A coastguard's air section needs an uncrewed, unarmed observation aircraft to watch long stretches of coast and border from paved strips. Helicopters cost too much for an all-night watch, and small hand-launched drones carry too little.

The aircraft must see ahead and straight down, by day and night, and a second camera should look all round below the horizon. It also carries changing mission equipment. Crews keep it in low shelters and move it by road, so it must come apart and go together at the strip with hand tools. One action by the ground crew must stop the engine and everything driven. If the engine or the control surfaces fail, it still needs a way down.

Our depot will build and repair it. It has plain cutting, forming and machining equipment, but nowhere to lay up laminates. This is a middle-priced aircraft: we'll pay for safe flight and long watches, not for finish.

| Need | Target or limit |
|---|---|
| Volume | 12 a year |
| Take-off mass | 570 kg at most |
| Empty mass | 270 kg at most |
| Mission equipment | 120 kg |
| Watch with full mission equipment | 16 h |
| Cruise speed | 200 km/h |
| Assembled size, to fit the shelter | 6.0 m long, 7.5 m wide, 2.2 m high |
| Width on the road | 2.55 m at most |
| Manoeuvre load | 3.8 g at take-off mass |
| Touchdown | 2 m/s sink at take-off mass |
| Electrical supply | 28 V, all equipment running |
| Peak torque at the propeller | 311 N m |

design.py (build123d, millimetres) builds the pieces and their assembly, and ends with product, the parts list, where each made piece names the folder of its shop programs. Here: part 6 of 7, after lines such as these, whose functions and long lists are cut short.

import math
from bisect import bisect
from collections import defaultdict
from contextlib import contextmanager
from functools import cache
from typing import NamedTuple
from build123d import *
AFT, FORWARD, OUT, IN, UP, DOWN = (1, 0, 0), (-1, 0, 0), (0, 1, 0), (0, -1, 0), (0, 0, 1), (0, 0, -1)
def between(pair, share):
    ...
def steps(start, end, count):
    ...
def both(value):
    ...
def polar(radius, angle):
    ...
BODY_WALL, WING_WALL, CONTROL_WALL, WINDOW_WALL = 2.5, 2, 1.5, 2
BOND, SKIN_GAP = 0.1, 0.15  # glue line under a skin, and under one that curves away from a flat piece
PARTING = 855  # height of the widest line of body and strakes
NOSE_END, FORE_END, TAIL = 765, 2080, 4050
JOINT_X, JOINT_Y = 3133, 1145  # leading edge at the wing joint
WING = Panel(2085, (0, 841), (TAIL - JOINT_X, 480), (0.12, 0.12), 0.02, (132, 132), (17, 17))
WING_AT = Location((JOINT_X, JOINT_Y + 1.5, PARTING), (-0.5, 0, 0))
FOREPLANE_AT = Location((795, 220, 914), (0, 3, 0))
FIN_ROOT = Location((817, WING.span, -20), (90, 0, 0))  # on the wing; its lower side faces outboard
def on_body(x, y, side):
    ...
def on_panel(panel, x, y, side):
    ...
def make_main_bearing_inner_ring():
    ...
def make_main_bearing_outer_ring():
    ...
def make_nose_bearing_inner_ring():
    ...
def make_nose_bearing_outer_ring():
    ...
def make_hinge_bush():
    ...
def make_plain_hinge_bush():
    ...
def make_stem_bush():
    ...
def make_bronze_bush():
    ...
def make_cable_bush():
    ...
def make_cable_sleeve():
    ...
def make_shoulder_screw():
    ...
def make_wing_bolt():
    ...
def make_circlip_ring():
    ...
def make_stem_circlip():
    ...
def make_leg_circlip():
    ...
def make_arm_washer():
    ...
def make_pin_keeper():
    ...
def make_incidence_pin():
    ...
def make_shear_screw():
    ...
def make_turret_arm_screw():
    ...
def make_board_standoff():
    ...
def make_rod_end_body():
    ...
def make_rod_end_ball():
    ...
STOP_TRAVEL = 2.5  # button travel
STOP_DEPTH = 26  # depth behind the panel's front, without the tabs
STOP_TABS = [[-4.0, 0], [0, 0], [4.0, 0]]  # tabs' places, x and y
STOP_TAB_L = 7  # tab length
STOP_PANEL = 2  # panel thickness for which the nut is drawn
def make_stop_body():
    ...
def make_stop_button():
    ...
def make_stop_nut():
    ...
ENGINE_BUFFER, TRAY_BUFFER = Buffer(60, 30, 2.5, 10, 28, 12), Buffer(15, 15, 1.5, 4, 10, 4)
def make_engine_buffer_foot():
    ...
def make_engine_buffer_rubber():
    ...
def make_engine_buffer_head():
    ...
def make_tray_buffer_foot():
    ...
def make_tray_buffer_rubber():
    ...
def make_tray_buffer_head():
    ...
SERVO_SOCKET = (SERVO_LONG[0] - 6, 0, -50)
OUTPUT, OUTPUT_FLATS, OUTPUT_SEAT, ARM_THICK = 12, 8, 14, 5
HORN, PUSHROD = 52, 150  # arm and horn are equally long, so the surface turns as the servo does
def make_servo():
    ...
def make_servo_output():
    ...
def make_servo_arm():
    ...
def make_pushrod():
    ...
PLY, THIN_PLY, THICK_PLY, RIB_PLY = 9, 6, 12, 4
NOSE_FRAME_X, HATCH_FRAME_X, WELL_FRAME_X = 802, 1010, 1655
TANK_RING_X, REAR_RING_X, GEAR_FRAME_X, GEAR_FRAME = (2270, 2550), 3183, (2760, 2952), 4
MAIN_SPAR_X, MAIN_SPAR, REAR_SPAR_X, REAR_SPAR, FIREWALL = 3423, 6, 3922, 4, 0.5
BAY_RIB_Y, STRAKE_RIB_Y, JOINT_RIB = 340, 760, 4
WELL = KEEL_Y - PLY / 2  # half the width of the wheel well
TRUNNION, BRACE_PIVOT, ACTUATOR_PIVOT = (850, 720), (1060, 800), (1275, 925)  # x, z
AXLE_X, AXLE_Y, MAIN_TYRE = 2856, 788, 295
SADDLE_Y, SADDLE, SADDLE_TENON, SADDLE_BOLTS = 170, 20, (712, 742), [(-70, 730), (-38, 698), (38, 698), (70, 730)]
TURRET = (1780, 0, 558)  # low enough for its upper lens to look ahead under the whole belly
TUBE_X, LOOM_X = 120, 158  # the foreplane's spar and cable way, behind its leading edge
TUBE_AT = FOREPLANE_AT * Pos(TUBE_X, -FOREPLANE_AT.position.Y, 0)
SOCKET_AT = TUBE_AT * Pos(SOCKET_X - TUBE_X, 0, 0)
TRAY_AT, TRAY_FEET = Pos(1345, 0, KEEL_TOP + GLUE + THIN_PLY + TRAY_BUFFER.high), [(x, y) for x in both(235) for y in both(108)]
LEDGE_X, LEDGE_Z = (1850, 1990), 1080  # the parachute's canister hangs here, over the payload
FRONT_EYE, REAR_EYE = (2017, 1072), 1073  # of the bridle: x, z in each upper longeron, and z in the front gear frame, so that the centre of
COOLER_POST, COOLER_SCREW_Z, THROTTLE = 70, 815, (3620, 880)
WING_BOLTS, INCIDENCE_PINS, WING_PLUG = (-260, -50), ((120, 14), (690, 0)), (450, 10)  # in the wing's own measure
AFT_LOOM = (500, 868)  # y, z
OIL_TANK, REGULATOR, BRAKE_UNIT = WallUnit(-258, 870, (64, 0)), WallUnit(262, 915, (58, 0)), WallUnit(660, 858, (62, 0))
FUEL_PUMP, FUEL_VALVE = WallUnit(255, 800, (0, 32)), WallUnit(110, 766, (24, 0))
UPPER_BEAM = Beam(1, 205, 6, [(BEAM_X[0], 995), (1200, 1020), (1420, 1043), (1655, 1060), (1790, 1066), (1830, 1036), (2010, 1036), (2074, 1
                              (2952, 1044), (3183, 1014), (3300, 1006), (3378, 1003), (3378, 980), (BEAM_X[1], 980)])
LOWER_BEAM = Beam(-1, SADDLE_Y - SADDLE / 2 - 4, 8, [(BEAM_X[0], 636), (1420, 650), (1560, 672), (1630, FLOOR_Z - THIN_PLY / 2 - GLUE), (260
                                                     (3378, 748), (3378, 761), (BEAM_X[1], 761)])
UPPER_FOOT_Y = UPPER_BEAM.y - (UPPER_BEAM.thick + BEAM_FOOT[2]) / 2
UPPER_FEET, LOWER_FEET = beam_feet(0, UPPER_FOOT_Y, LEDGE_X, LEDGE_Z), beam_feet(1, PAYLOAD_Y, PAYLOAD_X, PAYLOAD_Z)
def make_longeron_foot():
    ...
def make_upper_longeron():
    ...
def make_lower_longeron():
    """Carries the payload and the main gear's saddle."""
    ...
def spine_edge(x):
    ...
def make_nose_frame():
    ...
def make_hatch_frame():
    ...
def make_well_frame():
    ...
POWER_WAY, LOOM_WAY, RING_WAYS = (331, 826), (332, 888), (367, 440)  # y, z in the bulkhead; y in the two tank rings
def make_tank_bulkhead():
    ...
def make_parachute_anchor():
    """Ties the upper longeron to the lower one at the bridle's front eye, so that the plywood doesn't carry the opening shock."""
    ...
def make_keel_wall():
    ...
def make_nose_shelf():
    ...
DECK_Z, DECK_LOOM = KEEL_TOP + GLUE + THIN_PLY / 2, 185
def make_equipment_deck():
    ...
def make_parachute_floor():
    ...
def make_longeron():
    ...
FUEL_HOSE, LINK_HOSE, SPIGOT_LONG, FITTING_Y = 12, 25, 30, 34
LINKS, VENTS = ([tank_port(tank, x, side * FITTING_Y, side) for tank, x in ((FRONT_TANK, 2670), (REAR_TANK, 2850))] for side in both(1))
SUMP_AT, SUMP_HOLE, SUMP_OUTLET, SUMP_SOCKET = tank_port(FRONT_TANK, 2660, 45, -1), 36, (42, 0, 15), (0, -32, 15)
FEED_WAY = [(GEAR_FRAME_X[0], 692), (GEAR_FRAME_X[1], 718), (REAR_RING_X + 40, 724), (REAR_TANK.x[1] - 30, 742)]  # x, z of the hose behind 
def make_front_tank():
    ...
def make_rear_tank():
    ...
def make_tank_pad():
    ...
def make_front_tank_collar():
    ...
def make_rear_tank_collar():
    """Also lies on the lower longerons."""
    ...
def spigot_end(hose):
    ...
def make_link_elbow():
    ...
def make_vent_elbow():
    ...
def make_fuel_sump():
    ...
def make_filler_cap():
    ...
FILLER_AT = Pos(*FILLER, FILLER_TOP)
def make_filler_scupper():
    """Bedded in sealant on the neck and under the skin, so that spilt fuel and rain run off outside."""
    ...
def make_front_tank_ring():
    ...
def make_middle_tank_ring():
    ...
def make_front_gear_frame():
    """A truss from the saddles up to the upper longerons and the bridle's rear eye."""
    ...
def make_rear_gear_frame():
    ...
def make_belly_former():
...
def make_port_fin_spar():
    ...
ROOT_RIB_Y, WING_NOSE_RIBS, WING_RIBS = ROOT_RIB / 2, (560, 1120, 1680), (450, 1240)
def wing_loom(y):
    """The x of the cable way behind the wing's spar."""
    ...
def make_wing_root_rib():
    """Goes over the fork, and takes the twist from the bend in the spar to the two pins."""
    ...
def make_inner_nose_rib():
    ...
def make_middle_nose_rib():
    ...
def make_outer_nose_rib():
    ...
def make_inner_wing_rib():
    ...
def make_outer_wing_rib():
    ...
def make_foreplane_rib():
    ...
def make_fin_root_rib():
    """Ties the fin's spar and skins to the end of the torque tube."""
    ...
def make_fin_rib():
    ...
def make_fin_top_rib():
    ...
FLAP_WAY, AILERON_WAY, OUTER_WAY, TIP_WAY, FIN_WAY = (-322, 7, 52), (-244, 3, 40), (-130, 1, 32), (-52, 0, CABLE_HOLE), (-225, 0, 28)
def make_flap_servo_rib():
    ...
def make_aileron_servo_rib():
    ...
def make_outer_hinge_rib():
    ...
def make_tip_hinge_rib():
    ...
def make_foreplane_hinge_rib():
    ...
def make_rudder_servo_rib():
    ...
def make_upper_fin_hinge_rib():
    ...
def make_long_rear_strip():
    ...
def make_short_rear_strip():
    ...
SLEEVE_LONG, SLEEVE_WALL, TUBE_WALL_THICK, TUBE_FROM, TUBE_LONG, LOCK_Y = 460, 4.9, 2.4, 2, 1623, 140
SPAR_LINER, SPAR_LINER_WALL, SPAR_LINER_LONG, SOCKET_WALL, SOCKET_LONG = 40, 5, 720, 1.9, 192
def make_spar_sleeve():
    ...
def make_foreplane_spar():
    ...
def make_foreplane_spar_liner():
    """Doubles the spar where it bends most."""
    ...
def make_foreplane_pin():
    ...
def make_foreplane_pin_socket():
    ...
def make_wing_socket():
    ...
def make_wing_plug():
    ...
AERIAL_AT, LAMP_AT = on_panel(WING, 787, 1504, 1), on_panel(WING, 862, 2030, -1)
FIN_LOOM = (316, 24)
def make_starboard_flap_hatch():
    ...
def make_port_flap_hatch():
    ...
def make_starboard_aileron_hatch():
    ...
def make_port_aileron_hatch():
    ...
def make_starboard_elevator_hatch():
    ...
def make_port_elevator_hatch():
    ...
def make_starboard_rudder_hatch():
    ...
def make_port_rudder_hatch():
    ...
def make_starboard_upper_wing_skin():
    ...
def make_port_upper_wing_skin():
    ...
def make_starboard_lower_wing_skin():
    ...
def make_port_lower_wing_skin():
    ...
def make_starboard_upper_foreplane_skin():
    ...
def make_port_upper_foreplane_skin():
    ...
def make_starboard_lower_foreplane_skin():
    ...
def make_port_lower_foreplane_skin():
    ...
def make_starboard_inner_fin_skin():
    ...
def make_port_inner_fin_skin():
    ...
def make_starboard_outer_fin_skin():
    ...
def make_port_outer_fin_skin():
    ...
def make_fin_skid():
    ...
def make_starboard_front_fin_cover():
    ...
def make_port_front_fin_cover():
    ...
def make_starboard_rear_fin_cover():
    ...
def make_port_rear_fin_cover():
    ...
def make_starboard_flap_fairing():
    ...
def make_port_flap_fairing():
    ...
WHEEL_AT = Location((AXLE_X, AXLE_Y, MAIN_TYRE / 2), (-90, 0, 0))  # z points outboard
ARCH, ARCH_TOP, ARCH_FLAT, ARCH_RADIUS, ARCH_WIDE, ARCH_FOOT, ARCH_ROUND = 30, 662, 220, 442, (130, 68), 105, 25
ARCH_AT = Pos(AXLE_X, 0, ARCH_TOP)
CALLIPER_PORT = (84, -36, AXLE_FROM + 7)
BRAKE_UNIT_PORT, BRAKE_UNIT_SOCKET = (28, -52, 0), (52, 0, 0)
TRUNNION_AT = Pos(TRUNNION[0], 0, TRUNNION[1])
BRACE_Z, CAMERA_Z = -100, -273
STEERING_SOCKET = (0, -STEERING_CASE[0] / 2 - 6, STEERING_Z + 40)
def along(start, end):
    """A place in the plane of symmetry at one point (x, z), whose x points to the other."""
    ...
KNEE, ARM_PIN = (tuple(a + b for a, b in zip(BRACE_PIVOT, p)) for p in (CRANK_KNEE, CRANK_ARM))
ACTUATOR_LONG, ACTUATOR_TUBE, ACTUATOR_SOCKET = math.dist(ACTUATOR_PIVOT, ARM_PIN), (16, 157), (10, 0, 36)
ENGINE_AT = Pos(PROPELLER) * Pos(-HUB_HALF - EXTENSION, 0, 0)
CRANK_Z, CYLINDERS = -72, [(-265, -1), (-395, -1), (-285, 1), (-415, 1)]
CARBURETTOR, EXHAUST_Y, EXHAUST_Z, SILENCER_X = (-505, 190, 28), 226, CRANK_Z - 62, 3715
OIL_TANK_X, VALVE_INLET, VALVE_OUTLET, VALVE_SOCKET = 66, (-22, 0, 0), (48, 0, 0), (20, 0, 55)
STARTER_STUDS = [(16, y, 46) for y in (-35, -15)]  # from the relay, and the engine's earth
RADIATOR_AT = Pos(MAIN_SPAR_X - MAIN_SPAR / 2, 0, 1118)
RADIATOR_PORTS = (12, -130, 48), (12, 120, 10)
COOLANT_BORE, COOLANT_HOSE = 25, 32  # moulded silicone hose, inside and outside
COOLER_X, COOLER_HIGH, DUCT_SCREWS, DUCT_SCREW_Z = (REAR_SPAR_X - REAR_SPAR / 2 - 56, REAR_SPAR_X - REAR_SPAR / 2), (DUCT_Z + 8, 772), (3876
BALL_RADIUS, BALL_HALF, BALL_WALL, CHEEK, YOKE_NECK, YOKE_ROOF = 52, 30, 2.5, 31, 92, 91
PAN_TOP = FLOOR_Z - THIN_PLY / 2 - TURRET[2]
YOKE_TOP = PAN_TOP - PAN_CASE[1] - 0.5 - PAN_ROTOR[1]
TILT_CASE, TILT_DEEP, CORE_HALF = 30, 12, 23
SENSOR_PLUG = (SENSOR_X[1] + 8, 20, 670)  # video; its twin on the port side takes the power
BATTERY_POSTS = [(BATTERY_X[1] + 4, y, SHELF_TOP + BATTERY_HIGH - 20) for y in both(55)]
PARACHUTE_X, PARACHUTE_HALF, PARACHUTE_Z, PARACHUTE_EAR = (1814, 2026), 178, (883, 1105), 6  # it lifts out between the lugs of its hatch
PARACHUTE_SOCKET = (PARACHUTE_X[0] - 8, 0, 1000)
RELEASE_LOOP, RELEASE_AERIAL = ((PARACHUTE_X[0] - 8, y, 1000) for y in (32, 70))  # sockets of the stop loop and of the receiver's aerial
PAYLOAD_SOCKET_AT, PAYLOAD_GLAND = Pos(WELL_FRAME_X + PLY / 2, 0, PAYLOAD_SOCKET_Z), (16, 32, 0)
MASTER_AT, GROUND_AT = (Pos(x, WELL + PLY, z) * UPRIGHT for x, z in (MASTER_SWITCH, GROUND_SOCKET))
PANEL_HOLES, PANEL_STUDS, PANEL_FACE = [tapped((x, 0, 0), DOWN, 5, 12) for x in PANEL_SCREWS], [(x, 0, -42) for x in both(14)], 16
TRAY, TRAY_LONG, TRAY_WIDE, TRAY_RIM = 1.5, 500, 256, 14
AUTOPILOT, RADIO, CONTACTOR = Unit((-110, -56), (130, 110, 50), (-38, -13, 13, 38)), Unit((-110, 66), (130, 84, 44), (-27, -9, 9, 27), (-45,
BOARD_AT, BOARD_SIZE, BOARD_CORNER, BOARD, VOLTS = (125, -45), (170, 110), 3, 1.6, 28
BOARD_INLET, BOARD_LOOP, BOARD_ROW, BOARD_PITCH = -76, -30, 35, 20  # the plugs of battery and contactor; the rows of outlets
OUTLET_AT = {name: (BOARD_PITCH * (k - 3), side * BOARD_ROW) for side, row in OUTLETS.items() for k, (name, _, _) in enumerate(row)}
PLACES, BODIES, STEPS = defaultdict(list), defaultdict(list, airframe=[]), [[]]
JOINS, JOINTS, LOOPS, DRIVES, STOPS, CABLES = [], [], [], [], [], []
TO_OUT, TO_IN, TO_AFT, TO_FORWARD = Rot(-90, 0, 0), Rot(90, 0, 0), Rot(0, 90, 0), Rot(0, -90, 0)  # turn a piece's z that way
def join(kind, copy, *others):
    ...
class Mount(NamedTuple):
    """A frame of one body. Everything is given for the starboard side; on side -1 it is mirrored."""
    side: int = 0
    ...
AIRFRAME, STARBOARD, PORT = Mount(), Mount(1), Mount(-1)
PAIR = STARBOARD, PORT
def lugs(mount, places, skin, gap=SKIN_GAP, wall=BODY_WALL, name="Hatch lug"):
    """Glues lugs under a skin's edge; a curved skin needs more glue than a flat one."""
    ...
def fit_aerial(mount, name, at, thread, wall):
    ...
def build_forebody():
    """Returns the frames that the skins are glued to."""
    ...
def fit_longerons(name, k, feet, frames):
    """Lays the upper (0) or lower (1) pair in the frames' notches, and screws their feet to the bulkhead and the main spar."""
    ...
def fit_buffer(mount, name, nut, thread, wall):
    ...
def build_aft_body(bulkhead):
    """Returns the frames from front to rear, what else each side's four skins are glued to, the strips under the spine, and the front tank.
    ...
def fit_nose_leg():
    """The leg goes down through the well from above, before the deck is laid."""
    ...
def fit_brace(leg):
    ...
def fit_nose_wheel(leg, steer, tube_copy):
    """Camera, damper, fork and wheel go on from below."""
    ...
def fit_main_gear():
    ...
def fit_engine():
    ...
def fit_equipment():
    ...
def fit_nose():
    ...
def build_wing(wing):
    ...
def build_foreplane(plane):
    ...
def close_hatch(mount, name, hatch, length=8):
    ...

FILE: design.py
def build_aircraft():
    """Places every copy in the order of assembly; returns the wheels."""
    frames, keels, floor = build_forebody()
    aft_frames, former, aft_skins, channels, tank = build_aft_body(frames[3])
    lower_beams = fit_longerons("Lower longeron", 1, LOWER_FEET, [*frames[1:3], floor, *aft_frames, former])
    for mount in PAIR:
        for x, z in SADDLE_BOLTS:
            mount.screw("Button screw", 8, 25, Pos(AXLE_X + x, LOWER_BEAM.y - LOWER_BEAM.thick / 2, z) * TO_IN)
    leg, steer, leg_tube = fit_nose_leg()
    fit_brace(leg)
    AIRFRAME.put("Spar sleeve", TUBE_AT * Pos(0, -SLEEVE_LONG / 2, 0) * TO_OUT, OUT, 400, glue=keels)
    deck = AIRFRAME.put("Equipment deck", Pos(0, 0, DECK_Z), UP, 200, glue=keels + frames[1:3])
    for x, y in TRAY_FEET:
        fit_buffer(AIRFRAME.on(TRAY_AT * Pos(x, y, -TRAY_BUFFER.high)), "Tray buffer", "Thin nut", 4, THIN_PLY)
    upper_beams = fit_longerons("Upper longeron", 0, UPPER_FEET, frames[1:3] + aft_frames)
    with AIRFRAME.group("lower forebody", DOWN, 700):
        bottom = AIRFRAME.put("Forebody bottom", glue=frames + keels + lower_beams + [floor])
        for mount in PAIR:
            lugs(mount, NOSE_LUGS[2:], bottom)
    with AIRFRAME.group("upper forebody", UP, 300):
        top = AIRFRAME.put("Forebody top", glue=frames + upper_beams + [deck, bottom])
        for mount in PAIR:
            lugs(mount, NOSE_LUGS[:2], top)
        lugs(AIRFRAME, lug_places(EQUIPMENT_HATCH), AIRFRAME.put("Hatch flange", way=DOWN, travel=20, glue=top), wall=HATCH_FLANGE_DEEP)
        lugs(AIRFRAME, lug_places(PARACHUTE_HATCH), top)
        fit_aerial(AIRFRAME, "Front whip", FRONT_WHIP_AT, 8, BODY_WALL)
        fit_aerial(AIRFRAME, "Rear whip", REAR_WHIP_AT, 8, BODY_WALL)
        fit_aerial(AIRFRAME, "Front whip", RELEASE_WHIP_AT, 8, BODY_WALL)  # a second one, for the parachute's receiver
        stop = AIRFRAME.on(STOP_AT)
        stop.put("Stop body", travel=35)
        stop.on(body="stop button").put("Stop button", way=None)
        stop.on(body="stop button").joint("stop button", stop, DOWN, "slide", range=[0, STOP_TRAVEL])
        stop.put("Stop nut", Pos(0, 0, STOP_PANEL - BODY_WALL - SKIN_GAP), DOWN, 35)
    for mount, keel in zip(PAIR, keels):
        mount.put("Foreplane pin socket", SOCKET_AT * Pos(0, WELL, 0) * TO_OUT, OUT, SOCKET_LONG + 10, glue=[keel, top])
    scupper = AIRFRAME.put("Filler scupper", FILLER_AT, travel=20)
    for mount, seats, low, high in zip(PAIR, aft_skins, lower_beams, upper_beams):
        with mount.group("lower waist unit", DOWN, 250):
            belly = mount.put("Lower waist", glue=seats[0] + [low])
            lugs(mount, lug_places(FUEL_HATCH), belly)
        with mount.group("lower quarter unit", DOWN, 250):
            lower = mount.put("Lower quarter", glue=seats[1] + [low])
            lugs(mount, lug_places(BOLT_HATCH)[:2], lower, 0.12)
            lugs(mount, lug_places(BOLT_HATCH)[2:] + lug_places(SERVICE_HATCH), lower)
        back = mount.put("Upper waist", travel=400, glue=seats[2] + [high, belly])
        mount.put("Upper quarter", travel=400, glue=seats[3] + [high, lower])
        close_hatch(mount, "Fuel hatch", FUEL_HATCH)
        close_hatch(mount, "Service hatch", SERVICE_HATCH)
    join("glue", back, scupper)
    AIRFRAME.on(INLET_AT).put("Belly inlet", travel=30, glue=bottom)
    AIRFRAME.put("Filler cap", FILLER_AT, travel=30, press=tank)  # its lever swells a rubber plug in the neck
    wheels = [["nose wheel", fit_nose_wheel(leg, steer, leg_tube)], *fit_main_gear()]
    fit_engine()
    fit_equipment()
    for mount in PAIR:
        build_wing(mount.on(WING_AT))
        close_hatch(mount, "Bolt hatch", BOLT_HATCH)
        build_foreplane(mount.on(FOREPLANE_AT))
    fit_nose()
    close_hatch(AIRFRAME, "Equipment hatch", EQUIPMENT_HATCH, 10)
    AIRFRAME.put("Parachute", travel=260)
    for x in LEDGE_X:
        for y in both(UPPER_FOOT_Y):
            AIRFRAME.screw("Button screw", 8, 20, Pos(x, y, LEDGE_Z + PARACHUTE_EAR))
    AIRFRAME.put("Bridle cover", travel=10, glue=channels)
    AIRFRAME.put("Parachute hatch", travel=30)
    for at in lug_places(PARACHUTE_HATCH):  # the ejector breaks these four
        AIRFRAME.on(at).put("Shear screw", Pos(-LUG_EYE, 0, BOND), travel=10)
    return wheels


# ---------------------------------------------------------------- cables and hoses
PLUG_HIGH, OVER_TRAY = 10, 1056
BOARD_TOP = AIRFRAME.on(TRAY_AT * Pos(*BOARD_AT, 8 + BOARD))
RED, COAX, SILICONE, BRAID, WEBBING = "#b01818 plastic", "#6a4a2a plastic", "#1f3f8f plastic", "stainless steel", "#c8b040 plastic"


def cable(d, *way, finish="black rubber"):
    """Runs straight from point to point, round bends of four diameters. A bare point lies on the airframe."""
    stops = [p if isinstance(p[0], str) else ("airframe", Vector(p)) for p in way]
    runs = [b[1] - a[1] for a, b in zip(stops, stops[1:])]
    points = [(*stops[0], runs[0])]
    for k, (body, corner) in enumerate(stops[1:-1]):
        before, after = runs[k], runs[k + 1]
        ease = min(max(4 * d * math.tan(math.radians(before.get_angle(after) / 2)), d), before.length * (0.49 if k else 0.9), after.length * (0.49 if k < len(runs) - 2 else 0.9))
        points += [(body, corner - before.normalized() * ease, before), (body, corner + after.normalized() * ease, after)]
    points.append((*stops[-1], runs[-1]))
    CABLES.append({"d": d, "finish": finish, "through": [[body, list(at), list(run.normalized())] for body, at, run in points]})


def from_board(name, side, y, *way):
    """Up from an outlet, over the side of the tray and down through the deck, to a way that is given for the starboard side."""
    x, row, z = BOARD_TOP.point((*OUTLET_AT[name], PLUG_HIGH))
    return [(x, row, z), (x, row, OVER_TRAY), *Mount(side).route((x, y, OVER_TRAY), (x, y, way[0][2]), *way)]


def plugged(unit, end, k, reach=30):
    """The way out of a socket of a unit on the tray."""
    at = unit.socket(end, k)
    return [tuple(at.position), tuple((at * Pos(end * reach, 0, 0)).position)]


def from_video(k, *way):
    """From a video socket of the radio, down through the deck."""
    x, y, z = (TRAY_AT * Pos(RADIO.at[0] + RADIO.video[k], RADIO.at[1] + RADIO.size[1] / 2 + 6, TRAY + RADIO.size[2] / 2)).position
    return [(x, y, z), (x, 158, z), (x, 158, way[0][2]), *way]


# y and z of each cable beside its neighbours in the ways
LANES = {"plus": (5, 0), "minus": (-5, 0), "wing": (6, -4), "brake": (7, 7), "aerial": (-4, 8), "ignition": (-8, 0), "engine bay": (-4, -8), "fuel level": (0, 3)}


def aft_way(lane, way=LOOM_WAY):
    """From the well frame past the payload bay and the tanks, and through the main spar."""
    dy, dz = LANES[lane]
    level = AFT_LOOM[1] + (way[1] - PARTING) / 2.5
    first = (195 + dy, 925 + dz) if way is LOOM_WAY else (205, 805)
    corridor = [(WELL_FRAME_X + 15, *first), (1760, 275, way[1]), (2010, *way), (2130, *way), *[(TANK_RING_X[0] + x, RING_WAYS[0], way[1]) for x in both(40)]]
    corridor += [(TANK_RING_X[1], RING_WAYS[1], level), (GEAR_FRAME_X[0] - 60, AFT_LOOM[0], level), (MAIN_SPAR_X + 20, AFT_LOOM[0], level)]
    return [(x, y + dy, z + dz) for x, y, z in corridor]


def to_engine_bay(lane, way=LOOM_WAY):
    *_, (_, y, z) = loom = aft_way(lane, way)
    x = BAY_LOOM[0] + y - AFT_LOOM[0]
    return [*loom, (x, 440, z), (x, 322, z)]


def to_servo(mount, turn, *lead):
    """The way into the socket of a servo on a hinge rib, with its last turn at this x."""
    x, y = SERVO_SOCKET[0] - PUSHROD, BRACKET / 2 - SERVO_SOCKET[2]
    return mount.route(*lead, (turn, y, 0), (x, y, 0))


def panel_stud(at, k, dz, reach):
    """The way into a stud of the master switch or the ground socket."""
    x, y, z = (at * Pos(PANEL_STUDS[k])).position
    return [(x, y + reach, z + dz), (x, y, z + dz)]


def wire_supply():
    (x, minus, z), (_, plus, _) = BATTERY_POSTS
    inlets = {side: BOARD_TOP.point((BOARD_INLET, 4 * side, PLUG_HIGH)) for side in both(1)}
    over = {side: [(1200, inlet[1], OVER_TRAY + 4), (*inlet[:2], OVER_TRAY + 4), inlet] for side, inlet in inlets.items()}
    cable(8, (x, plus, z), (x + 38, plus, z), (x + 46, 150, 860), (NOSE_FRAME_X - 28, 172, 730), (HATCH_FRAME_X + 20, 182, 730), *panel_stud(MASTER_AT, 0, 0, 40), finish=RED)
    switched = panel_stud(MASTER_AT, 1, 2, 30)[::-1]
    cable(7, *switched, (*switched[1][:2], 1030), (switched[1][0], 20, OVER_TRAY + 4), *over[1], finish=RED)
    cable(7, (x, minus, z + 4), (x + 40, minus, z + 4), (NOSE_FRAME_X, -14, 965), (HATCH_FRAME_X, -14, 1025), (1150, inlets[-1][1], OVER_TRAY + 4), *over[-1][1:])
    cable(6, *panel_stud(GROUND_AT, 0, -2, 22)[::-1], *panel_stud(MASTER_AT, 1, -2, 22), finish=RED)
    x_inlet, y_inlet, _ = inlets[-1]
    cable(6, *panel_stud(GROUND_AT, 1, 0, 24)[::-1], (x_inlet, 150, 780), (x_inlet, 150, OVER_TRAY + 14), (x_inlet, y_inlet, OVER_TRAY + 14), inlets[-1])
    starts = {1: [*panel_stud(MASTER_AT, 1, 0, 46)[::-1], (1200, 185, 810)],
              -1: [(x, minus, z - 4), (x + 38, minus, z - 4), (x + 46, 145, 850), (NOSE_FRAME_X - 25, 163, 800), (HATCH_FRAME_X, 170, 800)]}
    for side, finish in ((1, RED), (-1, "black rubber")):
        way = to_engine_bay("plus" if side > 0 else "minus", POWER_WAY)
        end = (MAIN_SPAR_X + 44, REGULATOR.y + 15 - 15 * side, REGULATOR.z - 20)
        cable(8, *starts[side], *way, (way[-1][0], *end[1:]), end, finish=finish)
        loop, socket = BOARD_TOP.point((BOARD_LOOP + 4 * side, 0, PLUG_HIGH)), plugged(CONTACTOR, -1, side > 0, 40)
        level = OVER_TRAY + 20 + 4 * side
        cable(7, loop, (*loop[:2], level), (*socket[1][:2], level), *socket[::-1], finish=RED)
    tabs = [(STOP_AT * Pos(x, 0, -STOP_DEPTH - STOP_TAB_L)).position for x, _ in STOP_TABS[:2]]
    outlet = BOARD_TOP.point((*OUTLET_AT["stop loop"], PLUG_HIGH))
    cable(3, outlet, (outlet[0], outlet[1], 1040), (outlet[0] - 14, outlet[1], 1060), (outlet[0] - 14, outlet[1], 1098), (WELL_FRAME_X, -10, 1070), (tabs[0].X, 0, 1070), tuple(tabs[0]))
    into, back = [(RELEASE_LOOP[0], RELEASE_LOOP[1] + y, RELEASE_LOOP[2]) for y in (4, -4)]  # the loop runs through the parachute's release unit
    cable(3, *plugged(CONTACTOR, 1, 0), (WELL_FRAME_X - 30, 10, 1055), (into[0] - 30, *into[1:]), into)
    cable(3, back, (back[0] - 30, *back[1:]), (tabs[1].X, 0, 1060), tuple(tabs[1]))
    ignition = (MAIN_SPAR_X + 44, REGULATOR[0] - 30, REGULATOR[1] - 20)
    cable(5, *plugged(CONTACTOR, 1, 1), (1585, 165, 1005), (1595, 170, 925), *to_engine_bay("ignition"), (BAY_LOOM[0] - 14, 295, 910), (BAY_LOOM[0] - 20, ignition[1] + 20, 910), (ignition[0] + 22, *ignition[1:]), ignition)

def wire_avionics():
    for name, unit, k in (("radio", RADIO, 0), ("autopilot", AUTOPILOT, 0)):
        outlet, socket = BOARD_TOP.point((*OUTLET_AT[name], PLUG_HIGH)), plugged(unit, 1, k)
        cable(5, outlet, (*outlet[:2], OVER_TRAY - 8), (*socket[1][:2], OVER_TRAY - 8), *socket[::-1])
    cable(5, *plugged(AUTOPILOT, -1, 3), *plugged(RADIO, -1, 0)[::-1])

    def socket_of(at):
        return AIRFRAME.on(at).route((0, 0, -30), (0, 0, -12))

    cable(4, *plugged(RADIO, -1, 1), (HATCH_FRAME_X, 27, 1005), (NOSE_FRAME_X + 70, 24, 1000), (NOSE_FRAME_X + 20, 8, 1000), (NOSE_FRAME_X - 8, 3, 1000), socket_of(FRONT_WHIP_AT)[1], finish=COAX)
    cable(4, *plugged(RADIO, 1, 1), (1360, 60, 1088), (1600, 20, 1088), (WELL_FRAME_X + 10, 5, 1085), *socket_of(REAR_WHIP_AT), finish=COAX)
    cable(4, *plugged(RADIO, -1, 3), (HATCH_FRAME_X, 105, 1010), (NOSE_FRAME_X + 30, 125, 935), (NOSE_FRAME_X - 30, 135, 920), (500, 130, 840), (260, 116, 740), (160, 20, 690), *socket_of(ROD_AERIAL_AT), finish=COAX)
    cable(4, *plugged(AUTOPILOT, -1, 2), (HATCH_FRAME_X, -24, 1005), (NOSE_FRAME_X, -24, 990), (740, -8, 995), *socket_of(PUCK_AT), finish=COAX)
    cable(4, RELEASE_AERIAL, (RELEASE_AERIAL[0] - 30, *RELEASE_AERIAL[1:]), *socket_of(RELEASE_WHIP_AT), finish=COAX)
    x, z = NOSE_CAMERA_LEAD
    to_pylon = [(HATCH_FRAME_X, 105, 1017), (NOSE_FRAME_X + 30, 125, 942), (NOSE_FRAME_X - 30, 135, 927), (500, 115, 877), (372, 106, 855), (300, 30, 852), (x, 25, 852)]
    cable(4, *plugged(RADIO, -1, 2), *to_pylon, (x, 0, 852), (x, 0, z), (x, PYLON_HALF, z), finish=COAX)
    x, y = PYLON_BORE
    lines = [(HATCH_FRAME_X, -105, 1010), (NOSE_FRAME_X + 30, -125, 935), (NOSE_FRAME_X - 30, -135, 920), (500, -115, 870), (372, -106, 848), (300, -10, 845)]
    for k, side in enumerate((1, -1)):  # the pitot line, and the static line beside it
        way = AIRFRAME.on(Pos(0, 0, 7 * k)).route(*lines, (x, side * y, 845), (x, side * y, 925))
        inside = AIRFRAME.on(BOOM_AT).route(*[(0, -STATIC_LINE * k, z) for z in (-9, 30, BOOM_LONG - 30)])
        cable(4, *plugged(AUTOPILOT, -1, k), *way, *inside, finish="white plastic")
    cable(4, *plugged(AUTOPILOT, 1, 1), (1360, -60, 1088), (1600, -25, 1088), (WELL_FRAME_X + 10, -25, 1040), (1770, 0, PARACHUTE_SOCKET[2]), PARACHUTE_SOCKET)
    for mount, k in zip(PAIR, (3, 2)):
        socket = plugged(RADIO, 1, k, 69 - 12 * k)
        over = [(*socket[1][:2], OVER_TRAY - 14), (1372, -165, OVER_TRAY - 14)] if mount.side < 0 else [(1372, 165, 1005)]
        way = [(1378, 160, 945), (1430, 140, 945), (1560, 145, 945), *aft_way("aerial"), (STRAKE_LOOM[0] - 4, 640, 885), (STRAKE_LOOM[0], 800, 875), (STRAKE_LOOM[0], JOINT_Y - 30, 871)]
        cable(4, *socket, *over, *mount.route(*way), finish=COAX)
    to_pack = [(HATCH_FRAME_X + 20, 165, 720), (NOSE_FRAME_X - 20, 160, 715), (690, 140, 715), (690, SENSOR_PLUG[1], 715), (640, *SENSOR_PLUG[1:]), SENSOR_PLUG]
    cable(7, *from_board("sensor pack", -1, 160, (1380, 160, 805), *to_pack))
    cable(4, *from_video(0, (1150, 165, 760), *to_pack), finish=COAX)
    gland = (PAYLOAD_SOCKET_AT * Pos(PAYLOAD_GLAND)).position
    to_bay = [(1600, 172, 940), (gland.X, 172, 940), (gland.X, 110, gland.Z), tuple(gland)]
    cable(5, *from_board("sensor pack", -1, 150, *to_bay))
    cable(4, *from_video(3, *to_bay), finish=COAX)
    sump, socket = (SUMP_AT * Pos(SUMP_SOCKET)).position, plugged(AUTOPILOT, 1, 2)
    over = [(*socket[1][:2], OVER_TRAY + 12), (1385, 175, OVER_TRAY + 12), (1385, 175, 935)]
    cable(3, *socket, *over, *aft_way("fuel level")[:-2], (2600, 445, 850), (2600, 330, 760), (2600, 240, 712), (2600, 140, 699), (sump.X, 110, sump.Z), tuple(sump))


def wire_nose_gear():
    leg = AIRFRAME.on(TRUNNION_AT, "nose leg")
    to_well, (_, y, z) = [(HATCH_FRAME_X + 20, 178, 812), (950, 170, 812), (950, 64, 812)], STEERING_SOCKET
    loop = (950, 64, 710)  # hangs slack, and pays out as the leg is raised
    cable(5, *from_board("nose leg", -1, 182, (1400, 182, 812), *to_well, loop), *leg.route((40, -66, -10), (24, -66, z), (0, -66, z), STEERING_SOCKET))

    def down_leg(side):
        way = [(28, 52, -5), (10, 36, -60), (0, 34, -130), (0, 28, -180), (-30, 16, -195), (-68, 2, -205), (-68, 2, CAMERA_Z + 29)]
        return leg.route(*[(x, side * y, z) for x, y, z in way])

    cable(4, *leg.route((0, y, z - 4), (0, -58, z - 4), (24, -58, z - 10), (28, -56, 40)), *down_leg(-1))  # looped on from the servo's plug
    cable(4, *from_video(1, *to_well), *leg.route((36, 62, 36)), *down_leg(1), finish=COAX)
    cable(3, *leg.route((-64, 0, CAMERA_Z - 23), (-64, 0, CAMERA_Z - 50), (-80, 0, CAMERA_Z - 50)))
    actuator = AIRFRAME.on(along(ACTUATOR_PIVOT, ARM_PIN), "gear actuator")
    cable(6, *from_board("gear actuator", 1, 182, (1470, 140, 835), (1470, 40, 835), (1400, 0, 870)), *actuator.route((-40, 0, ACTUATOR_SOCKET[2]), ACTUATOR_SOCKET))


def wire_turret():
    z = TURRET[2] + PAN_TOP + 11
    way = [(1560, 170, 810), (WELL_FRAME_X + 20, 175, 810), (1700, 110, z), (TURRET[0], 40, z), (TURRET[0], 7, z)]
    cable(6, *from_board("turret", -1, 167, *way))
    cable(4, *from_video(2, *way), finish=COAX)
    for side in both(1):
        pan = Mount(0, Pos(TURRET), "turret")
        cable(3, *pan.route((0, side * 1.5, YOKE_TOP), (0, side * 1.5, YOKE_ROOF + 2.5), (0, side * (CHEEK + 2.5), YOKE_ROOF + 2.5), (0, side * (CHEEK + 2.5), TILT_CASE / 2)))
    cable(3, *Mount(0, Pos(TURRET), "camera").route((0, -CHEEK - 2, 0), (0, -CORE_HALF, 0)))


def wire_wing(mount):
    wing, side = mount.on(WING_AT), mount.side
    trunk = [*aft_way("wing"), (STRAKE_LOOM[0], 650, 862), (STRAKE_LOOM[0], JOINT_Y - 30, 862)]
    cable(10, *from_board(mount.named("wing"), side, 193, *trunk))
    unit = Pos(MAIN_SPAR_X + MAIN_SPAR / 2, BRAKE_UNIT.y, BRAKE_UNIT.z)
    socket, cylinder = (tuple((unit * Pos(at)).position) for at in (BRAKE_UNIT_SOCKET, BRAKE_UNIT_PORT))
    cable(5, *from_board(mount.named("brake"), side, 180, *aft_way("brake"), (socket[0] + 25, 570, 880), (socket[0] + 25, *socket[1:]), socket))
    hinge = wing.on(WING_HINGE_AT)

    def passing(k, way, dx):
        return hinge.route(*[(way[0] + dx, WING_HINGES[k] + y, way[1]) for y in (-20, 12 if way is not TIP_WAY else 4)])

    def rib_hole(y, dx):
        x = wing_loom(y)
        return wing.route((x + dx, y, sum(on_panel(WING, x, y, side).position.Z for side in both(1)) / 2))

    def along_wing(dx, count):
        stops = [passing(0, FLAP_WAY, dx), rib_hole(WING_RIBS[0], dx), passing(1, AILERON_WAY, dx), rib_hole(WING_RIBS[1], dx), passing(2, OUTER_WAY, dx), passing(3, TIP_WAY, dx)]
        return wing.route((WING_PLUG[0] + dx * 0.7, 22, WING_PLUG[1]), (WING_PLUG[0] + dx, 42, WING_PLUG[1])) + sum(stops[:count], [])

    def through_spar(k):
        return wing.on(WING_LEGS[1]).route(*[(SPAR_WINDOWS[k][0], BOX_Z, z) for z in (BOX_BACK + 18, -24)])

    cable(4, *along_wing(10, 1), *to_servo(hinge, -280))
    cable(4, *along_wing(5, 3), *to_servo(hinge.on(Pos(0, WING_HINGES[1], 0)), -220))
    fin = wing.on(FIN_ROOT)
    cable(4, *along_wing(0, 6), *fin.route((*FIN_LOOM, 36), (*FIN_LOOM, 2)), *to_servo(fin.on(FIN_HINGE_AT), FIN_WAY[0], (FIN_WAY[0], -16, 0)))
    cable(3, *along_wing(-5, 5), *through_spar(BOX_WAYS[1]), *wing.on(LAMP_AT).route((0, 0, -24), (0, 0, -12)))
    cable(4, *along_wing(-9, 4), *through_spar(BOX_WAYS[0]), *wing.on(AERIAL_AT).route((0, 0, -30), (0, 0, -12)), finish=COAX)
    plane = mount.on(FOREPLANE_AT)
    loom = FOREPLANE_LOOM.position
    turn = LOOM_X - FOREPLANE_HINGE_AT.position.X
    cable(4, *from_board(mount.named("elevator"), side, 171, (HATCH_FRAME_X + 40, 171, 928), (HATCH_FRAME_X - 20, 171, 928), (loom.X, 171, loom.Z)), *to_servo(plane.on(FOREPLANE_HINGE_AT * Pos(0, FOREPLANE_HINGES[1], 0)), turn - 3, (turn, 0, 0)))
    hose = mount.on(ARCH_AT * Pos(0, ARCH_FLAT, -ARCH - ARCH_RADIUS))
    arch = hose.route(*[(between(ARCH_WIDE, angle / 90) / 2 + 5, *polar(ARCH_RADIUS + ARCH / 2, 90 - angle)) for angle in (30, 45, 60, 75, 88)])
    out = on_body(*BRAKE_HOSE, -1)
    port = CALLIPER_PORT[0], CALLIPER_PORT[1] - 25, CALLIPER_PORT[2]
    cable(6, *mount.route(cylinder, (cylinder[0], 512, 852), (BRAKE_HOSE[0], 512, 852), (BRAKE_HOSE[0], 470, 795)), *mount.on(out).route((0, 0, -22), (0, 0, 30)), *arch[:-1], *mount.on(WHEEL_AT).route(port, CALLIPER_PORT), finish=BRAID)


def pipe_tanks():
    for hose, ports in ((LINK_HOSE, LINKS), (FUEL_HOSE, VENTS)):
        x, _, z = spigot_end(hose)
        front, rear = (AIRFRAME.on(at).route((x, 0, z), (x + 28, 0, z)) for at in ports)
        cable(hose, *front, *rear[::-1])
    valve = AIRFRAME.on(Pos(FIREWALL_X, FUEL_VALVE.y, FUEL_VALVE.z))
    feed = [(x, SUMP_AT.position.Y, z) for x, z in FEED_WAY]
    cable(FUEL_HOSE, *AIRFRAME.on(SUMP_AT).route(SUMP_OUTLET), *feed[:3], (feed[3][0], FUEL_VALVE.y, feed[3][2]), *valve.route((-38, 0, 0), VALVE_INLET))
    inlet = FIREWALL_X + 38, FUEL_PUMP.y - 56, FUEL_PUMP.z
    cable(FUEL_HOSE, *valve.route(VALVE_OUTLET, (76, 0, 2), (76, 50, 22)), (inlet[0], inlet[1] - 32, inlet[2]), inlet, finish=BRAID)
    plug = FIREWALL_X + 68, FUEL_PUMP.y - 24, FUEL_PUMP.z + 3
    cable(3, plug, (plug[0] + 15, *plug[1:]), *valve.route((60, 20, 75), (VALVE_SOCKET[0], 0, 75), VALVE_SOCKET))  # looped on from the pump's plug


def rig_bridle():
    """Each leg is spliced through its eye. The rear one lies in the spine's channel."""
    x, z = FRONT_EYE
    outside = UPPER_BEAM.y + UPPER_BEAM.thick / 2
    for mount in PAIR:
        cable(8, *mount.route((x, PARACHUTE_HALF, z), (x, outside + 14, z), (x, outside + 14, z - 20), (x, outside, z - 20)), finish=WEBBING)
    channel_way = [(x, 0, spine_edge(x) + 8) for x in steps(FORE_END - 25, GEAR_FRAME_X[0] - 70, 5)]
    x = GEAR_FRAME_X[0] + GEAR_FRAME / 2
    cable(8, (PARACHUTE_X[1], 0, PARACHUTE_Z[1] - 8), *channel_way, (x - 24, 0, REAR_EYE), (x + 14, 0, REAR_EYE), (x + 14, 0, REAR_EYE - 20), (x, 0, REAR_EYE - 20), finish=WEBBING)


def pipe_engine():
    engine, wall = AIRFRAME.on(ENGINE_AT), FIREWALL_X
    x, y, z = CARBURETTOR
    delivery = (wall + 72, FUEL_PUMP[0] + 24, FUEL_PUMP[1])
    cable(10, delivery, (wall + 130, *delivery[1:]), (wall + 130, 215, 960), *engine.route((x, y, z - 130), (x, y, z - 52)))
    cable(8, *engine.route((x, y - 31, z - 30), (x, 120, z - 30), (x, 60, z + 50), (x, -60, z + 50), (x, -120, z - 30), (x, 31 - y, z - 30)))
    arm, stop = AIRFRAME.on(THROTTLE_AT * THROTTLE_TURN, "throttle arm"), (CABLE_STOP_AT * cleat_eye(FRONT_CLEAT)).position
    cable(2, *arm.route((0, -HORN, OUTPUT_SEAT + ARM_THICK + 1)), tuple(stop - (0, 0, 14)), tuple(stop), finish=BRAID)
    cable(5, tuple(stop), tuple(stop + (0, 0, 30)), (3570, 280, 1050), *engine.route((x, 270, z), (x, y + 31, z)))
    cable(4, *engine.route((x, y, z + 46), (x, y, z + 66), (x, 0, z + 90), (x, -y, z + 66), (x, -y, z + 46)))
    servo = THROTTLE[0] + SERVO_SOCKET[0], BAY_RIB_Y + THIN_PLY / 2 - SERVO_SOCKET[2], THROTTLE[1]
    cable(6, *from_board("engine bay", 1, 167, *aft_way("engine bay"), (3530, 470, 871), (3550, *servo[1:]), servo))
    pump = (wall + 68, FUEL_PUMP[0] - 24, FUEL_PUMP[1])
    cable(4, (*servo[:2], servo[2] - 4), (BAY_LOOM[0] + 12, servo[1], 872), (BAY_LOOM[0] + 12, 310, 872), (pump[0] + 35, pump[1], 850), (pump[0] + 35, *pump[1:]), pump)
    bus = (wall + 44, REGULATOR[0] + 35, REGULATOR[1] + 20)
    cable(4, (*servo[:2], servo[2] + 4), (BAY_LOOM[0] + 2, servo[1], 882), (BAY_LOOM[0] + 2, 312, 882), (BAY_LOOM[0] + 2, 304, bus[2]), (bus[0] + 22, *bus[1:]), bus)
    cable(10, (wall + 44, REGULATOR[0], REGULATOR[1] + 20), (wall + 80, REGULATOR[0] - 20, 945), (wall + 85, 130, 1010), *engine.route((-530, 128, CRANK_Z), (-530, 88, CRANK_Z)))
    for (dx, dy, dz), along_starter, finish in zip(STARTER_STUDS, (-540, -526), (RED, "black rubber")):
        start = AIRFRAME.on(Pos(wall + dx, REGULATOR.y + dy, REGULATOR.z + dz)).route((0, 0, 0), (0, 0, 60))
        cable(8, *start, *engine.route(*[(along_starter, y, CRANK_Z + z) for y, z in ((190 + dy, 15), (125, 88), (83, 88))]), finish=finish)
    top, bottom = [(RADIATOR_AT * Pos(port)).position for port in RADIATOR_PORTS]
    cable(COOLANT_HOSE, tuple(top), (top.X + 50, top.Y, top.Z), (3540, -30, 1188), *engine.route((-420, 0, 52), (-368, 0, 52)), finish=SILICONE)
    cable(COOLANT_HOSE, tuple(bottom), (bottom.X + 58, bottom.Y, bottom.Z), *engine.route((-570, 110, CRANK_Z - 40), (-570, 35, CRANK_Z - 40)), finish=SILICONE)
    oil = wall + OIL_TANK_X, OIL_TANK[0] + 62, OIL_TANK[1] - 50
    hanger = COOLER_X[1] - 18, COOLER_POST, 818
    cable(14, oil, (oil[0], -150, oil[2]), (3560, -hanger[1], 850), (3640, -hanger[1], 900), (3790, -hanger[1], 900), (3860, -hanger[1], hanger[2]), (hanger[0], -hanger[1], hanger[2]), finish=BRAID)
    cable(14, hanger, (3830, *hanger[1:]), *engine.route((-240, 20, CRANK_Z - 160), (-240, 20, CRANK_Z - 104)), finish=BRAID)
    cable(14, *engine.route((-455, -76, CRANK_Z - 66), (-455, -130, CRANK_Z - 66)), (3615, OIL_TANK[0], 935), (oil[0] + 56, OIL_TANK[0], 935), finish=BRAID)


def lay_cables():
    wire_supply()
    wire_avionics()
    wire_nose_gear()
    wire_turret()
    for mount in PAIR:
        wire_wing(mount)
    pipe_tanks()
    pipe_engine()
    rig_bridle()


def controls(elevator=0, aileron=0, flap=0, rudder=0):
    """Angles of the eight surfaces; positive is trailing edge down, or to port."""
    angles = {"elevator": (elevator, elevator), "flap": (flap, flap), "aileron": (aileron, -aileron), "rudder": (-rudder, rudder)}
    return {mount.named(name): angle for name, pair in angles.items() for mount, angle in zip(PAIR, pair)}


if __name__ == "__main__":
    wheels = build_aircraft()
    lay_cables()
    assembly = Compound(children=[
        *[at * make_main_bearing_inner_ring() for at in PLACES["Main bearing inner ring"]],  # Main bearing inner ring
        *[at * make_main_bearing_outer_ring() for at in PLACES["Main bearing outer ring"]],  # Main bearing outer ring
        *[at * make_nose_bearing_inner_ring() for at in PLACES["Nose bearing inner ring"]],  # Nose bearing inner ring
        *[at * make_nose_bearing_outer_ring() for at in PLACES["Nose bearing outer ring"]],  # Nose bearing outer ring
        *[at * make_hinge_bush() for at in PLACES["Hinge bush"]],  # Hinge bush
        *[at * make_plain_hinge_bush() for at in PLACES["Plain hinge bush"]],  # Plain hinge bush
        *[at * make_stem_bush() for at in PLACES["Stem bush"]],  # Stem bush
        *[at * make_bronze_bush() for at in PLACES["Bronze bush"]],  # Bronze bush
        *[at * make_cable_bush() for at in PLACES["Cable bush"]],  # Cable bush
        *[at * make_cable_sleeve() for at in PLACES["Cable sleeve"]],  # Cable sleeve
        *[at * make_shoulder_screw() for at in PLACES["Shoulder screw"]],  # Shoulder screw
        *[at * make_wing_bolt() for at in PLACES["Wing bolt"]],  # Wing bolt
        *[at * make_circlip_ring() for at in PLACES["Circlip ring"]],  # Circlip ring
        *[at * make_stem_circlip() for at in PLACES["Stem circlip"]],  # Stem circlip
        *[at * make_leg_circlip() for at in PLACES["Leg circlip"]],  # Leg circlip
        *[at * make_arm_washer() for at in PLACES["Arm washer"]],  # Arm washer
        *[at * make_pin_keeper() for at in PLACES["Pin keeper"]],  # Pin keeper
        *[at * make_incidence_pin() for at in PLACES["Incidence pin"]],  # Incidence pin
        *[at * make_shear_screw() for at in PLACES["Shear screw"]],  # Shear screw
        *[at * make_turret_arm_screw() for at in PLACES["Turret arm screw"]],  # Turret arm screw
        *[at * make_board_standoff() for at in PLACES["Board standoff"]],  # Board standoff
        *[at * make_rod_end_body() for at in PLACES["Rod end body"]],  # Rod end body
        *[at * make_rod_end_ball() for at in PLACES["Rod end ball"]],  # Rod end ball
        *[at * make_stop_body() for at in PLACES["Stop body"]],  # Stop body
        *[at * make_stop_button() for at in PLACES["Stop button"]],  # Stop button
        *[at * make_stop_nut() for at in PLACES["Stop nut"]],  # Stop nut
        *[at * make_engine_buffer_foot() for at in PLACES["Engine buffer foot"]],  # Engine buffer foot
        *[at * make_engine_buffer_rubber() for at in PLACES["Engine buffer rubber"]],  # Engine buffer rubber
        *[at * make_engine_buffer_head() for at in PLACES["Engine buffer head"]],  # Engine buffer head
        *[at * make_tray_buffer_foot() for at in PLACES["Tray buffer foot"]],  # Tray buffer foot
        *[at * make_tray_buffer_rubber() for at in PLACES["Tray buffer rubber"]],  # Tray buffer rubber
        *[at * make_tray_buffer_head() for at in PLACES["Tray buffer head"]],  # Tray buffer head
        *[at * make_servo() for at in PLACES["Servo"]],  # Servo
        *[at * make_servo_output() for at in PLACES["Servo output"]],  # Servo output
        *[at * make_servo_arm() for at in PLACES["Servo arm"]],  # Servo arm
        *[at * make_pushrod() for at in PLACES["Pushrod"]],  # Pushrod
        *[at * make_longeron_foot() for at in PLACES["Longeron foot"]],  # Longeron foot
        *[at * make_upper_longeron() for at in PLACES["Upper longeron"]],  # Upper longeron
        *[at * make_lower_longeron() for at in PLACES["Lower longeron"]],  # Lower longeron
        *[at * make_nose_frame() for at in PLACES["Nose frame"]],  # Nose frame
        *[at * make_hatch_frame() for at in PLACES["Hatch frame"]],  # Hatch frame
        *[at * make_well_frame() for at in PLACES["Well frame"]],  # Well frame
        *[at * make_tank_bulkhead() for at in PLACES["Tank bulkhead"]],  # Tank bulkhead
        *[at * make_parachute_anchor() for at in PLACES["Parachute anchor"]],  # Parachute anchor
        *[at * make_keel_wall() for at in PLACES["Keel wall"]],  # Keel wall
        *[at * make_nose_shelf() for at in PLACES["Nose shelf"]],  # Nose shelf
        *[at * make_equipment_deck() for at in PLACES["Equipment deck"]],  # Equipment deck
        *[at * make_parachute_floor() for at in PLACES["Parachute floor"]],  # Parachute floor
        *[at * make_longeron() for at in PLACES["Longeron"]],  # Longeron
        *[at * make_front_tank() for at in PLACES["Front tank"]],  # Front tank
        *[at * make_rear_tank() for at in PLACES["Rear tank"]],  # Rear tank
        *[at * make_tank_pad() for at in PLACES["Tank pad"]],  # Tank pad
        *[at * make_front_tank_collar() for at in PLACES["Front tank collar"]],  # Front tank collar
        *[at * make_rear_tank_collar() for at in PLACES["Rear tank collar"]],  # Rear tank collar
        *[at * make_link_elbow() for at in PLACES["Link elbow"]],  # Link elbow
        *[at * make_vent_elbow() for at in PLACES["Vent elbow"]],  # Vent elbow
        *[at * make_fuel_sump() for at in PLACES["Fuel sump"]],  # Fuel sump
        *[at * make_filler_cap() for at in PLACES["Filler cap"]],  # Filler cap
        *[at * make_filler_scupper() for at in PLACES["Filler scupper"]],  # Filler scupper
        *[at * make_front_tank_ring() for at in PLACES["Front tank ring"]],  # Front tank ring
        *[at * make_middle_tank_ring() for at in PLACES["Middle tank ring"]],  # Middle tank ring
        *[at * make_front_gear_frame() for at in PLACES["Front gear frame"]],  # Front gear frame
        *[at * make_rear_gear_frame() for at in PLACES["Rear gear frame"]],  # Rear gear frame
        *[at * make_belly_former() for at in PLACES["Belly former"]],  # Belly former
        *[at * make_rear_tank_ring() for at in PLACES["Rear tank ring"]],  # Rear tank ring
        *[at * make_channel_strip() for at in PLACES["Channel strip"]],  # Channel strip
        *[at * make_spine_strip() for at in PLACES["Spine strip"]],  # Spine strip
        *[at * make_keel_strip() for at in PLACES["Keel strip"]],  # Keel strip
        *[at * make_strake_strip() for at in PLACES["Strake strip"]],  # Strake strip
        *[at * make_front_cleat() for at in PLACES["Front cleat"]],  # Front cleat
        *[at * make_rear_cleat() for at in PLACES["Rear cleat"]],  # Rear cleat
        *[at * make_main_spar() for at in PLACES["Main spar"]],  # Main spar
        *[at * make_firewall() for at in PLACES["Firewall"]],  # Firewall
        *[at * make_rear_spar() for at in PLACES["Rear spar"]],  # Rear spar
        *[at * make_engine_bay_rib() for at in PLACES["Engine bay rib"]],  # Engine bay rib
        *[at * make_side_shield() for at in PLACES["Side shield"]],  # Side shield
        *[at * make_fire_tray() for at in PLACES["Fire tray"]],  # Fire tray
        *[at * make_frame_nut_plate() for at in PLACES["Frame nut plate"]],  # Frame nut plate
        *[at * make_strake_rib() for at in PLACES["Strake rib"]],  # Strake rib
        *[at * make_pin_plate() for at in PLACES["Pin plate"]],  # Pin plate
        *[at * make_joint_rib() for at in PLACES["Joint rib"]],  # Joint rib
        *[at * make_wing_nut_plate() for at in PLACES["Wing nut plate"]],  # Wing nut plate
        *[at * make_hatch_lug() for at in PLACES["Hatch lug"]],  # Hatch lug
        *[at * make_servo_hatch_lug() for at in PLACES["Servo hatch lug"]],  # Servo hatch lug
        *[at * make_starboard_nose_half() for at in PLACES["Starboard nose half"]],  # Starboard nose half
        *[at * make_port_nose_half() for at in PLACES["Port nose half"]],  # Port nose half
        *[at * make_chin_window() for at in PLACES["Chin window"]],  # Chin window
        *[at * make_thermal_pane() for at in PLACES["Thermal pane"]],  # Thermal pane
        *[at * make_day_pane() for at in PLACES["Day pane"]],  # Day pane
        *[at * make_forebody_top() for at in PLACES["Forebody top"]],  # Forebody top
        *[at * make_forebody_bottom() for at in PLACES["Forebody bottom"]],  # Forebody bottom
        *[at * make_equipment_hatch() for at in PLACES["Equipment hatch"]],  # Equipment hatch
        *[at * make_hatch_flange() for at in PLACES["Hatch flange"]],  # Hatch flange
        *[at * make_bridle_cover() for at in PLACES["Bridle cover"]],  # Bridle cover
        *[at * make_parachute_hatch() for at in PLACES["Parachute hatch"]],  # Parachute hatch
        *[at * make_starboard_bolt_hatch() for at in PLACES["Starboard bolt hatch"]],  # Starboard bolt hatch
        *[at * make_port_bolt_hatch() for at in PLACES["Port bolt hatch"]],  # Port bolt hatch
        *[at * make_starboard_fuel_hatch() for at in PLACES["Starboard fuel hatch"]],  # Starboard fuel hatch
        *[at * make_port_fuel_hatch() for at in PLACES["Port fuel hatch"]],  # Port fuel hatch
        *[at * make_starboard_service_hatch() for at in PLACES["Starboard service hatch"]],  # Starboard service hatch
        *[at * make_port_service_hatch() for at in PLACES["Port service hatch"]],  # Port service hatch
        *[at * make_starboard_upper_waist() for at in PLACES["Starboard upper waist"]],  # Starboard upper waist
        *[at * make_port_upper_waist() for at in PLACES["Port upper waist"]],  # Port upper waist
        *[at * make_starboard_lower_waist() for at in PLACES["Starboard lower waist"]],  # Starboard lower waist
        *[at * make_port_lower_waist() for at in PLACES["Port lower waist"]],  # Port lower waist
        *[at * make_starboard_upper_quarter() for at in PLACES["Starboard upper quarter"]],  # Starboard upper quarter
        *[at * make_port_upper_quarter() for at in PLACES["Port upper quarter"]],  # Port upper quarter
        *[at * make_starboard_lower_quarter() for at in PLACES["Starboard lower quarter"]],  # Starboard lower quarter
        *[at * make_port_lower_quarter() for at in PLACES["Port lower quarter"]],  # Port lower quarter
        *[at * make_cowl() for at in PLACES["Cowl"]],  # Cowl
        *[at * make_starboard_cowl_louvre() for at in PLACES["Starboard cowl louvre"]],  # Starboard cowl louvre
        *[at * make_port_cowl_louvre() for at in PLACES["Port cowl louvre"]],  # Port cowl louvre
        *[at * make_belly_inlet() for at in PLACES["Belly inlet"]],  # Belly inlet
        *[at * make_boom_pylon() for at in PLACES["Boom pylon"]],  # Boom pylon
        *[at * make_boom() for at in PLACES["Boom"]],  # Boom
        *[at * make_air_data_probe() for at in PLACES["Air data probe"]],  # Air data probe
        *[at * make_nose_camera() for at in PLACES["Nose camera"]],  # Nose camera
        *[at * make_rod_aerial() for at in PLACES["Rod aerial"]],  # Rod aerial
        *[at * make_front_whip() for at in PLACES["Front whip"]],  # Front whip
        *[at * make_rear_whip() for at in PLACES["Rear whip"]],  # Rear whip
        *[at * make_navigation_aerial() for at in PLACES["Navigation aerial"]],  # Navigation aerial
        *[at * make_long_control_skin() for at in PLACES["Long control skin"]],  # Long control skin
        *[at * make_short_control_skin() for at in PLACES["Short control skin"]],  # Short control skin
        *[at * make_control_rib() for at in PLACES["Control rib"]],  # Control rib
        *[at * make_control_horn() for at in PLACES["Control horn"]],  # Control horn
        *[at * make_control_joiner() for at in PLACES["Control joiner"]],  # Control joiner
        *[at * make_flap_tube() for at in PLACES["Flap tube"]],  # Flap tube
        *[at * make_long_control_tube() for at in PLACES["Long control tube"]],  # Long control tube
        *[at * make_rudder_tube() for at in PLACES["Rudder tube"]],  # Rudder tube
        *[at * make_wing_hinge_pin() for at in PLACES["Wing hinge pin"]],  # Wing hinge pin
        *[at * make_elevator_hinge_pin() for at in PLACES["Elevator hinge pin"]],  # Elevator hinge pin
        *[at * make_rudder_hinge_pin() for at in PLACES["Rudder hinge pin"]],  # Rudder hinge pin
        *[at * make_left_rudder_skin() for at in PLACES["Left rudder skin"]],  # Left rudder skin
        *[at * make_right_rudder_skin() for at in PLACES["Right rudder skin"]],  # Right rudder skin
        *[at * make_lower_rudder_rib() for at in PLACES["Lower rudder rib"]],  # Lower rudder rib
        *[at * make_upper_rudder_rib() for at in PLACES["Upper rudder rib"]],  # Upper rudder rib
        *[at * make_rudder_horn() for at in PLACES["Rudder horn"]],  # Rudder horn
        *[at * make_rudder_joiner() for at in PLACES["Rudder joiner"]],  # Rudder joiner
        *[at * make_rudder_foot() for at in PLACES["Rudder foot"]],  # Rudder foot
        *[at * make_rudder_tip() for at in PLACES["Rudder tip"]],  # Rudder tip
        *[at * make_wing_root_edge() for at in PLACES["Wing root edge"]],  # Wing root edge
        *[at * make_wing_tip_edge() for at in PLACES["Wing tip edge"]],  # Wing tip edge
        *[at * make_foreplane_root_edge() for at in PLACES["Foreplane root edge"]],  # Foreplane root edge
        *[at * make_starboard_wing_spar() for at in PLACES["Starboard wing spar"]],  # Starboard wing spar
        *[at * make_port_wing_spar() for at in PLACES["Port wing spar"]],  # Port wing spar
        *[at * make_starboard_spar_doubler() for at in PLACES["Starboard spar doubler"]],  # Starboard spar doubler
        *[at * make_port_spar_doubler() for at in PLACES["Port spar doubler"]],  # Port spar doubler
        *[at * make_torque_tube() for at in PLACES["Torque tube"]],  # Torque tube
        *[at * make_fin_nut_plate() for at in PLACES["Fin nut plate"]],  # Fin nut plate

        *[at * make_starboard_fin_spar() for at in PLACES["Starboard fin spar"]],  # Starboard fin spar
        *[at * make_port_fin_spar() for at in PLACES["Port fin spar"]],  # Port fin spar
        *[at * make_wing_root_rib() for at in PLACES["Wing root rib"]],  # Wing root rib
        *[at * make_inner_nose_rib() for at in PLACES["Inner nose rib"]],  # Inner nose rib
        *[at * make_middle_nose_rib() for at in PLACES["Middle nose rib"]],  # Middle nose rib
        *[at * make_outer_nose_rib() for at in PLACES["Outer nose rib"]],  # Outer nose rib
        *[at * make_inner_wing_rib() for at in PLACES["Inner wing rib"]],  # Inner wing rib
        *[at * make_outer_wing_rib() for at in PLACES["Outer wing rib"]],  # Outer wing rib
        *[at * make_foreplane_rib() for at in PLACES["Foreplane rib"]],  # Foreplane rib
        *[at * make_fin_root_rib() for at in PLACES["Fin root rib"]],  # Fin root rib
        *[at * make_fin_rib() for at in PLACES["Fin rib"]],  # Fin rib
        *[at * make_fin_top_rib() for at in PLACES["Fin top rib"]],  # Fin top rib
        *[at * make_flap_servo_rib() for at in PLACES["Flap servo rib"]],  # Flap servo rib
        *[at * make_aileron_servo_rib() for at in PLACES["Aileron servo rib"]],  # Aileron servo rib
        *[at * make_outer_hinge_rib() for at in PLACES["Outer hinge rib"]],  # Outer hinge rib
        *[at * make_tip_hinge_rib() for at in PLACES["Tip hinge rib"]],  # Tip hinge rib
        *[at * make_foreplane_hinge_rib() for at in PLACES["Foreplane hinge rib"]],  # Foreplane hinge rib
        *[at * make_rudder_servo_rib() for at in PLACES["Rudder servo rib"]],  # Rudder servo rib
        *[at * make_upper_fin_hinge_rib() for at in PLACES["Upper fin hinge rib"]],  # Upper fin hinge rib
        *[at * make_long_rear_strip() for at in PLACES["Long rear strip"]],  # Long rear strip
        *[at * make_short_rear_strip() for at in PLACES["Short rear strip"]],  # Short rear strip
        *[at * make_spar_sleeve() for at in PLACES["Spar sleeve"]],  # Spar sleeve
        *[at * make_foreplane_spar() for at in PLACES["Foreplane spar"]],  # Foreplane spar
        *[at * make_foreplane_spar_liner() for at in PLACES["Foreplane spar liner"]],  # Foreplane spar liner
        *[at * make_foreplane_pin() for at in PLACES["Foreplane pin"]],  # Foreplane pin
        *[at * make_foreplane_pin_socket() for at in PLACES["Foreplane pin socket"]],  # Foreplane pin socket
        *[at * make_wing_socket() for at in PLACES["Wing socket"]],  # Wing socket
        *[at * make_wing_plug() for at in PLACES["Wing plug"]],  # Wing plug
        *[at * make_starboard_flap_hatch() for at in PLACES["Starboard flap hatch"]],  # Starboard flap hatch
        *[at * make_port_flap_hatch() for at in PLACES["Port flap hatch"]],  # Port flap hatch
        *[at * make_starboard_aileron_hatch() for at in PLACES["Starboard aileron hatch"]],  # Starboard aileron hatch
        *[at * make_port_aileron_hatch() for at in PLACES["Port aileron hatch"]],  # Port aileron hatch
        *[at * make_starboard_elevator_hatch() for at in PLACES["Starboard elevator hatch"]],  # Starboard elevator hatch
        *[at * make_port_elevator_hatch() for at in PLACES["Port elevator hatch"]],  # Port elevator hatch
        *[at * make_starboard_rudder_hatch() for at in PLACES["Starboard rudder hatch"]],  # Starboard rudder hatch
        *[at * make_port_rudder_hatch() for at in PLACES["Port rudder hatch"]],  # Port rudder hatch
        *[at * make_starboard_upper_wing_skin() for at in PLACES["Starboard upper wing skin"]],  # Starboard upper wing skin
        *[at * make_port_upper_wing_skin() for at in PLACES["Port upper wing skin"]],  # Port upper wing skin
        *[at * make_starboard_lower_wing_skin() for at in PLACES["Starboard lower wing skin"]],  # Starboard lower wing skin
        *[at * make_port_lower_wing_skin() for at in PLACES["Port lower wing skin"]],  # Port lower wing skin
        *[at * make_starboard_upper_foreplane_skin() for at in PLACES["Starboard upper foreplane skin"]],  # Starboard upper foreplane skin
        *[at * make_port_upper_foreplane_skin() for at in PLACES["Port upper foreplane skin"]],  # Port upper foreplane skin
        *[at * make_starboard_lower_foreplane_skin() for at in PLACES["Starboard lower foreplane skin"]],  # Starboard lower foreplane skin
        *[at * make_port_lower_foreplane_skin() for at in PLACES["Port lower foreplane skin"]],  # Port lower foreplane skin
        *[at * make_starboard_inner_fin_skin() for at in PLACES["Starboard inner fin skin"]],  # Starboard inner fin skin
        *[at * make_port_inner_fin_skin() for at in PLACES["Port inner fin skin"]],  # Port inner fin skin
        *[at * make_starboard_outer_fin_skin() for at in PLACES["Starboard outer fin skin"]],  # Starboard outer fin skin
        *[at * make_port_outer_fin_skin() for at in PLACES["Port outer fin skin"]],  # Port outer fin skin
        *[at * make_fin_skid() for at in PLACES["Fin skid"]],  # Fin skid
        *[at * make_starboard_front_fin_cover() for at in PLACES["Starboard front fin cover"]],  # Starboard front fin cover
        *[at * make_port_front_fin_cover() for at in PLACES["Port front fin cover"]],  # Port front fin cover
        *[at * make_starboard_rear_fin_cover() for at in PLACES["Starboard rear fin cover"]],  # Starboard rear fin cover
        *[at * make_port_rear_fin_cover() for at in PLACES["Port rear fin cover"]],  # Port rear fin cover
        *[at * make_starboard_flap_fairing() for at in PLACES["Starboard flap fairing"]],  # Starboard flap fairing
        *[at * make_port_flap_fairing() for at in PLACES["Port flap fairing"]],  # Port flap fairing
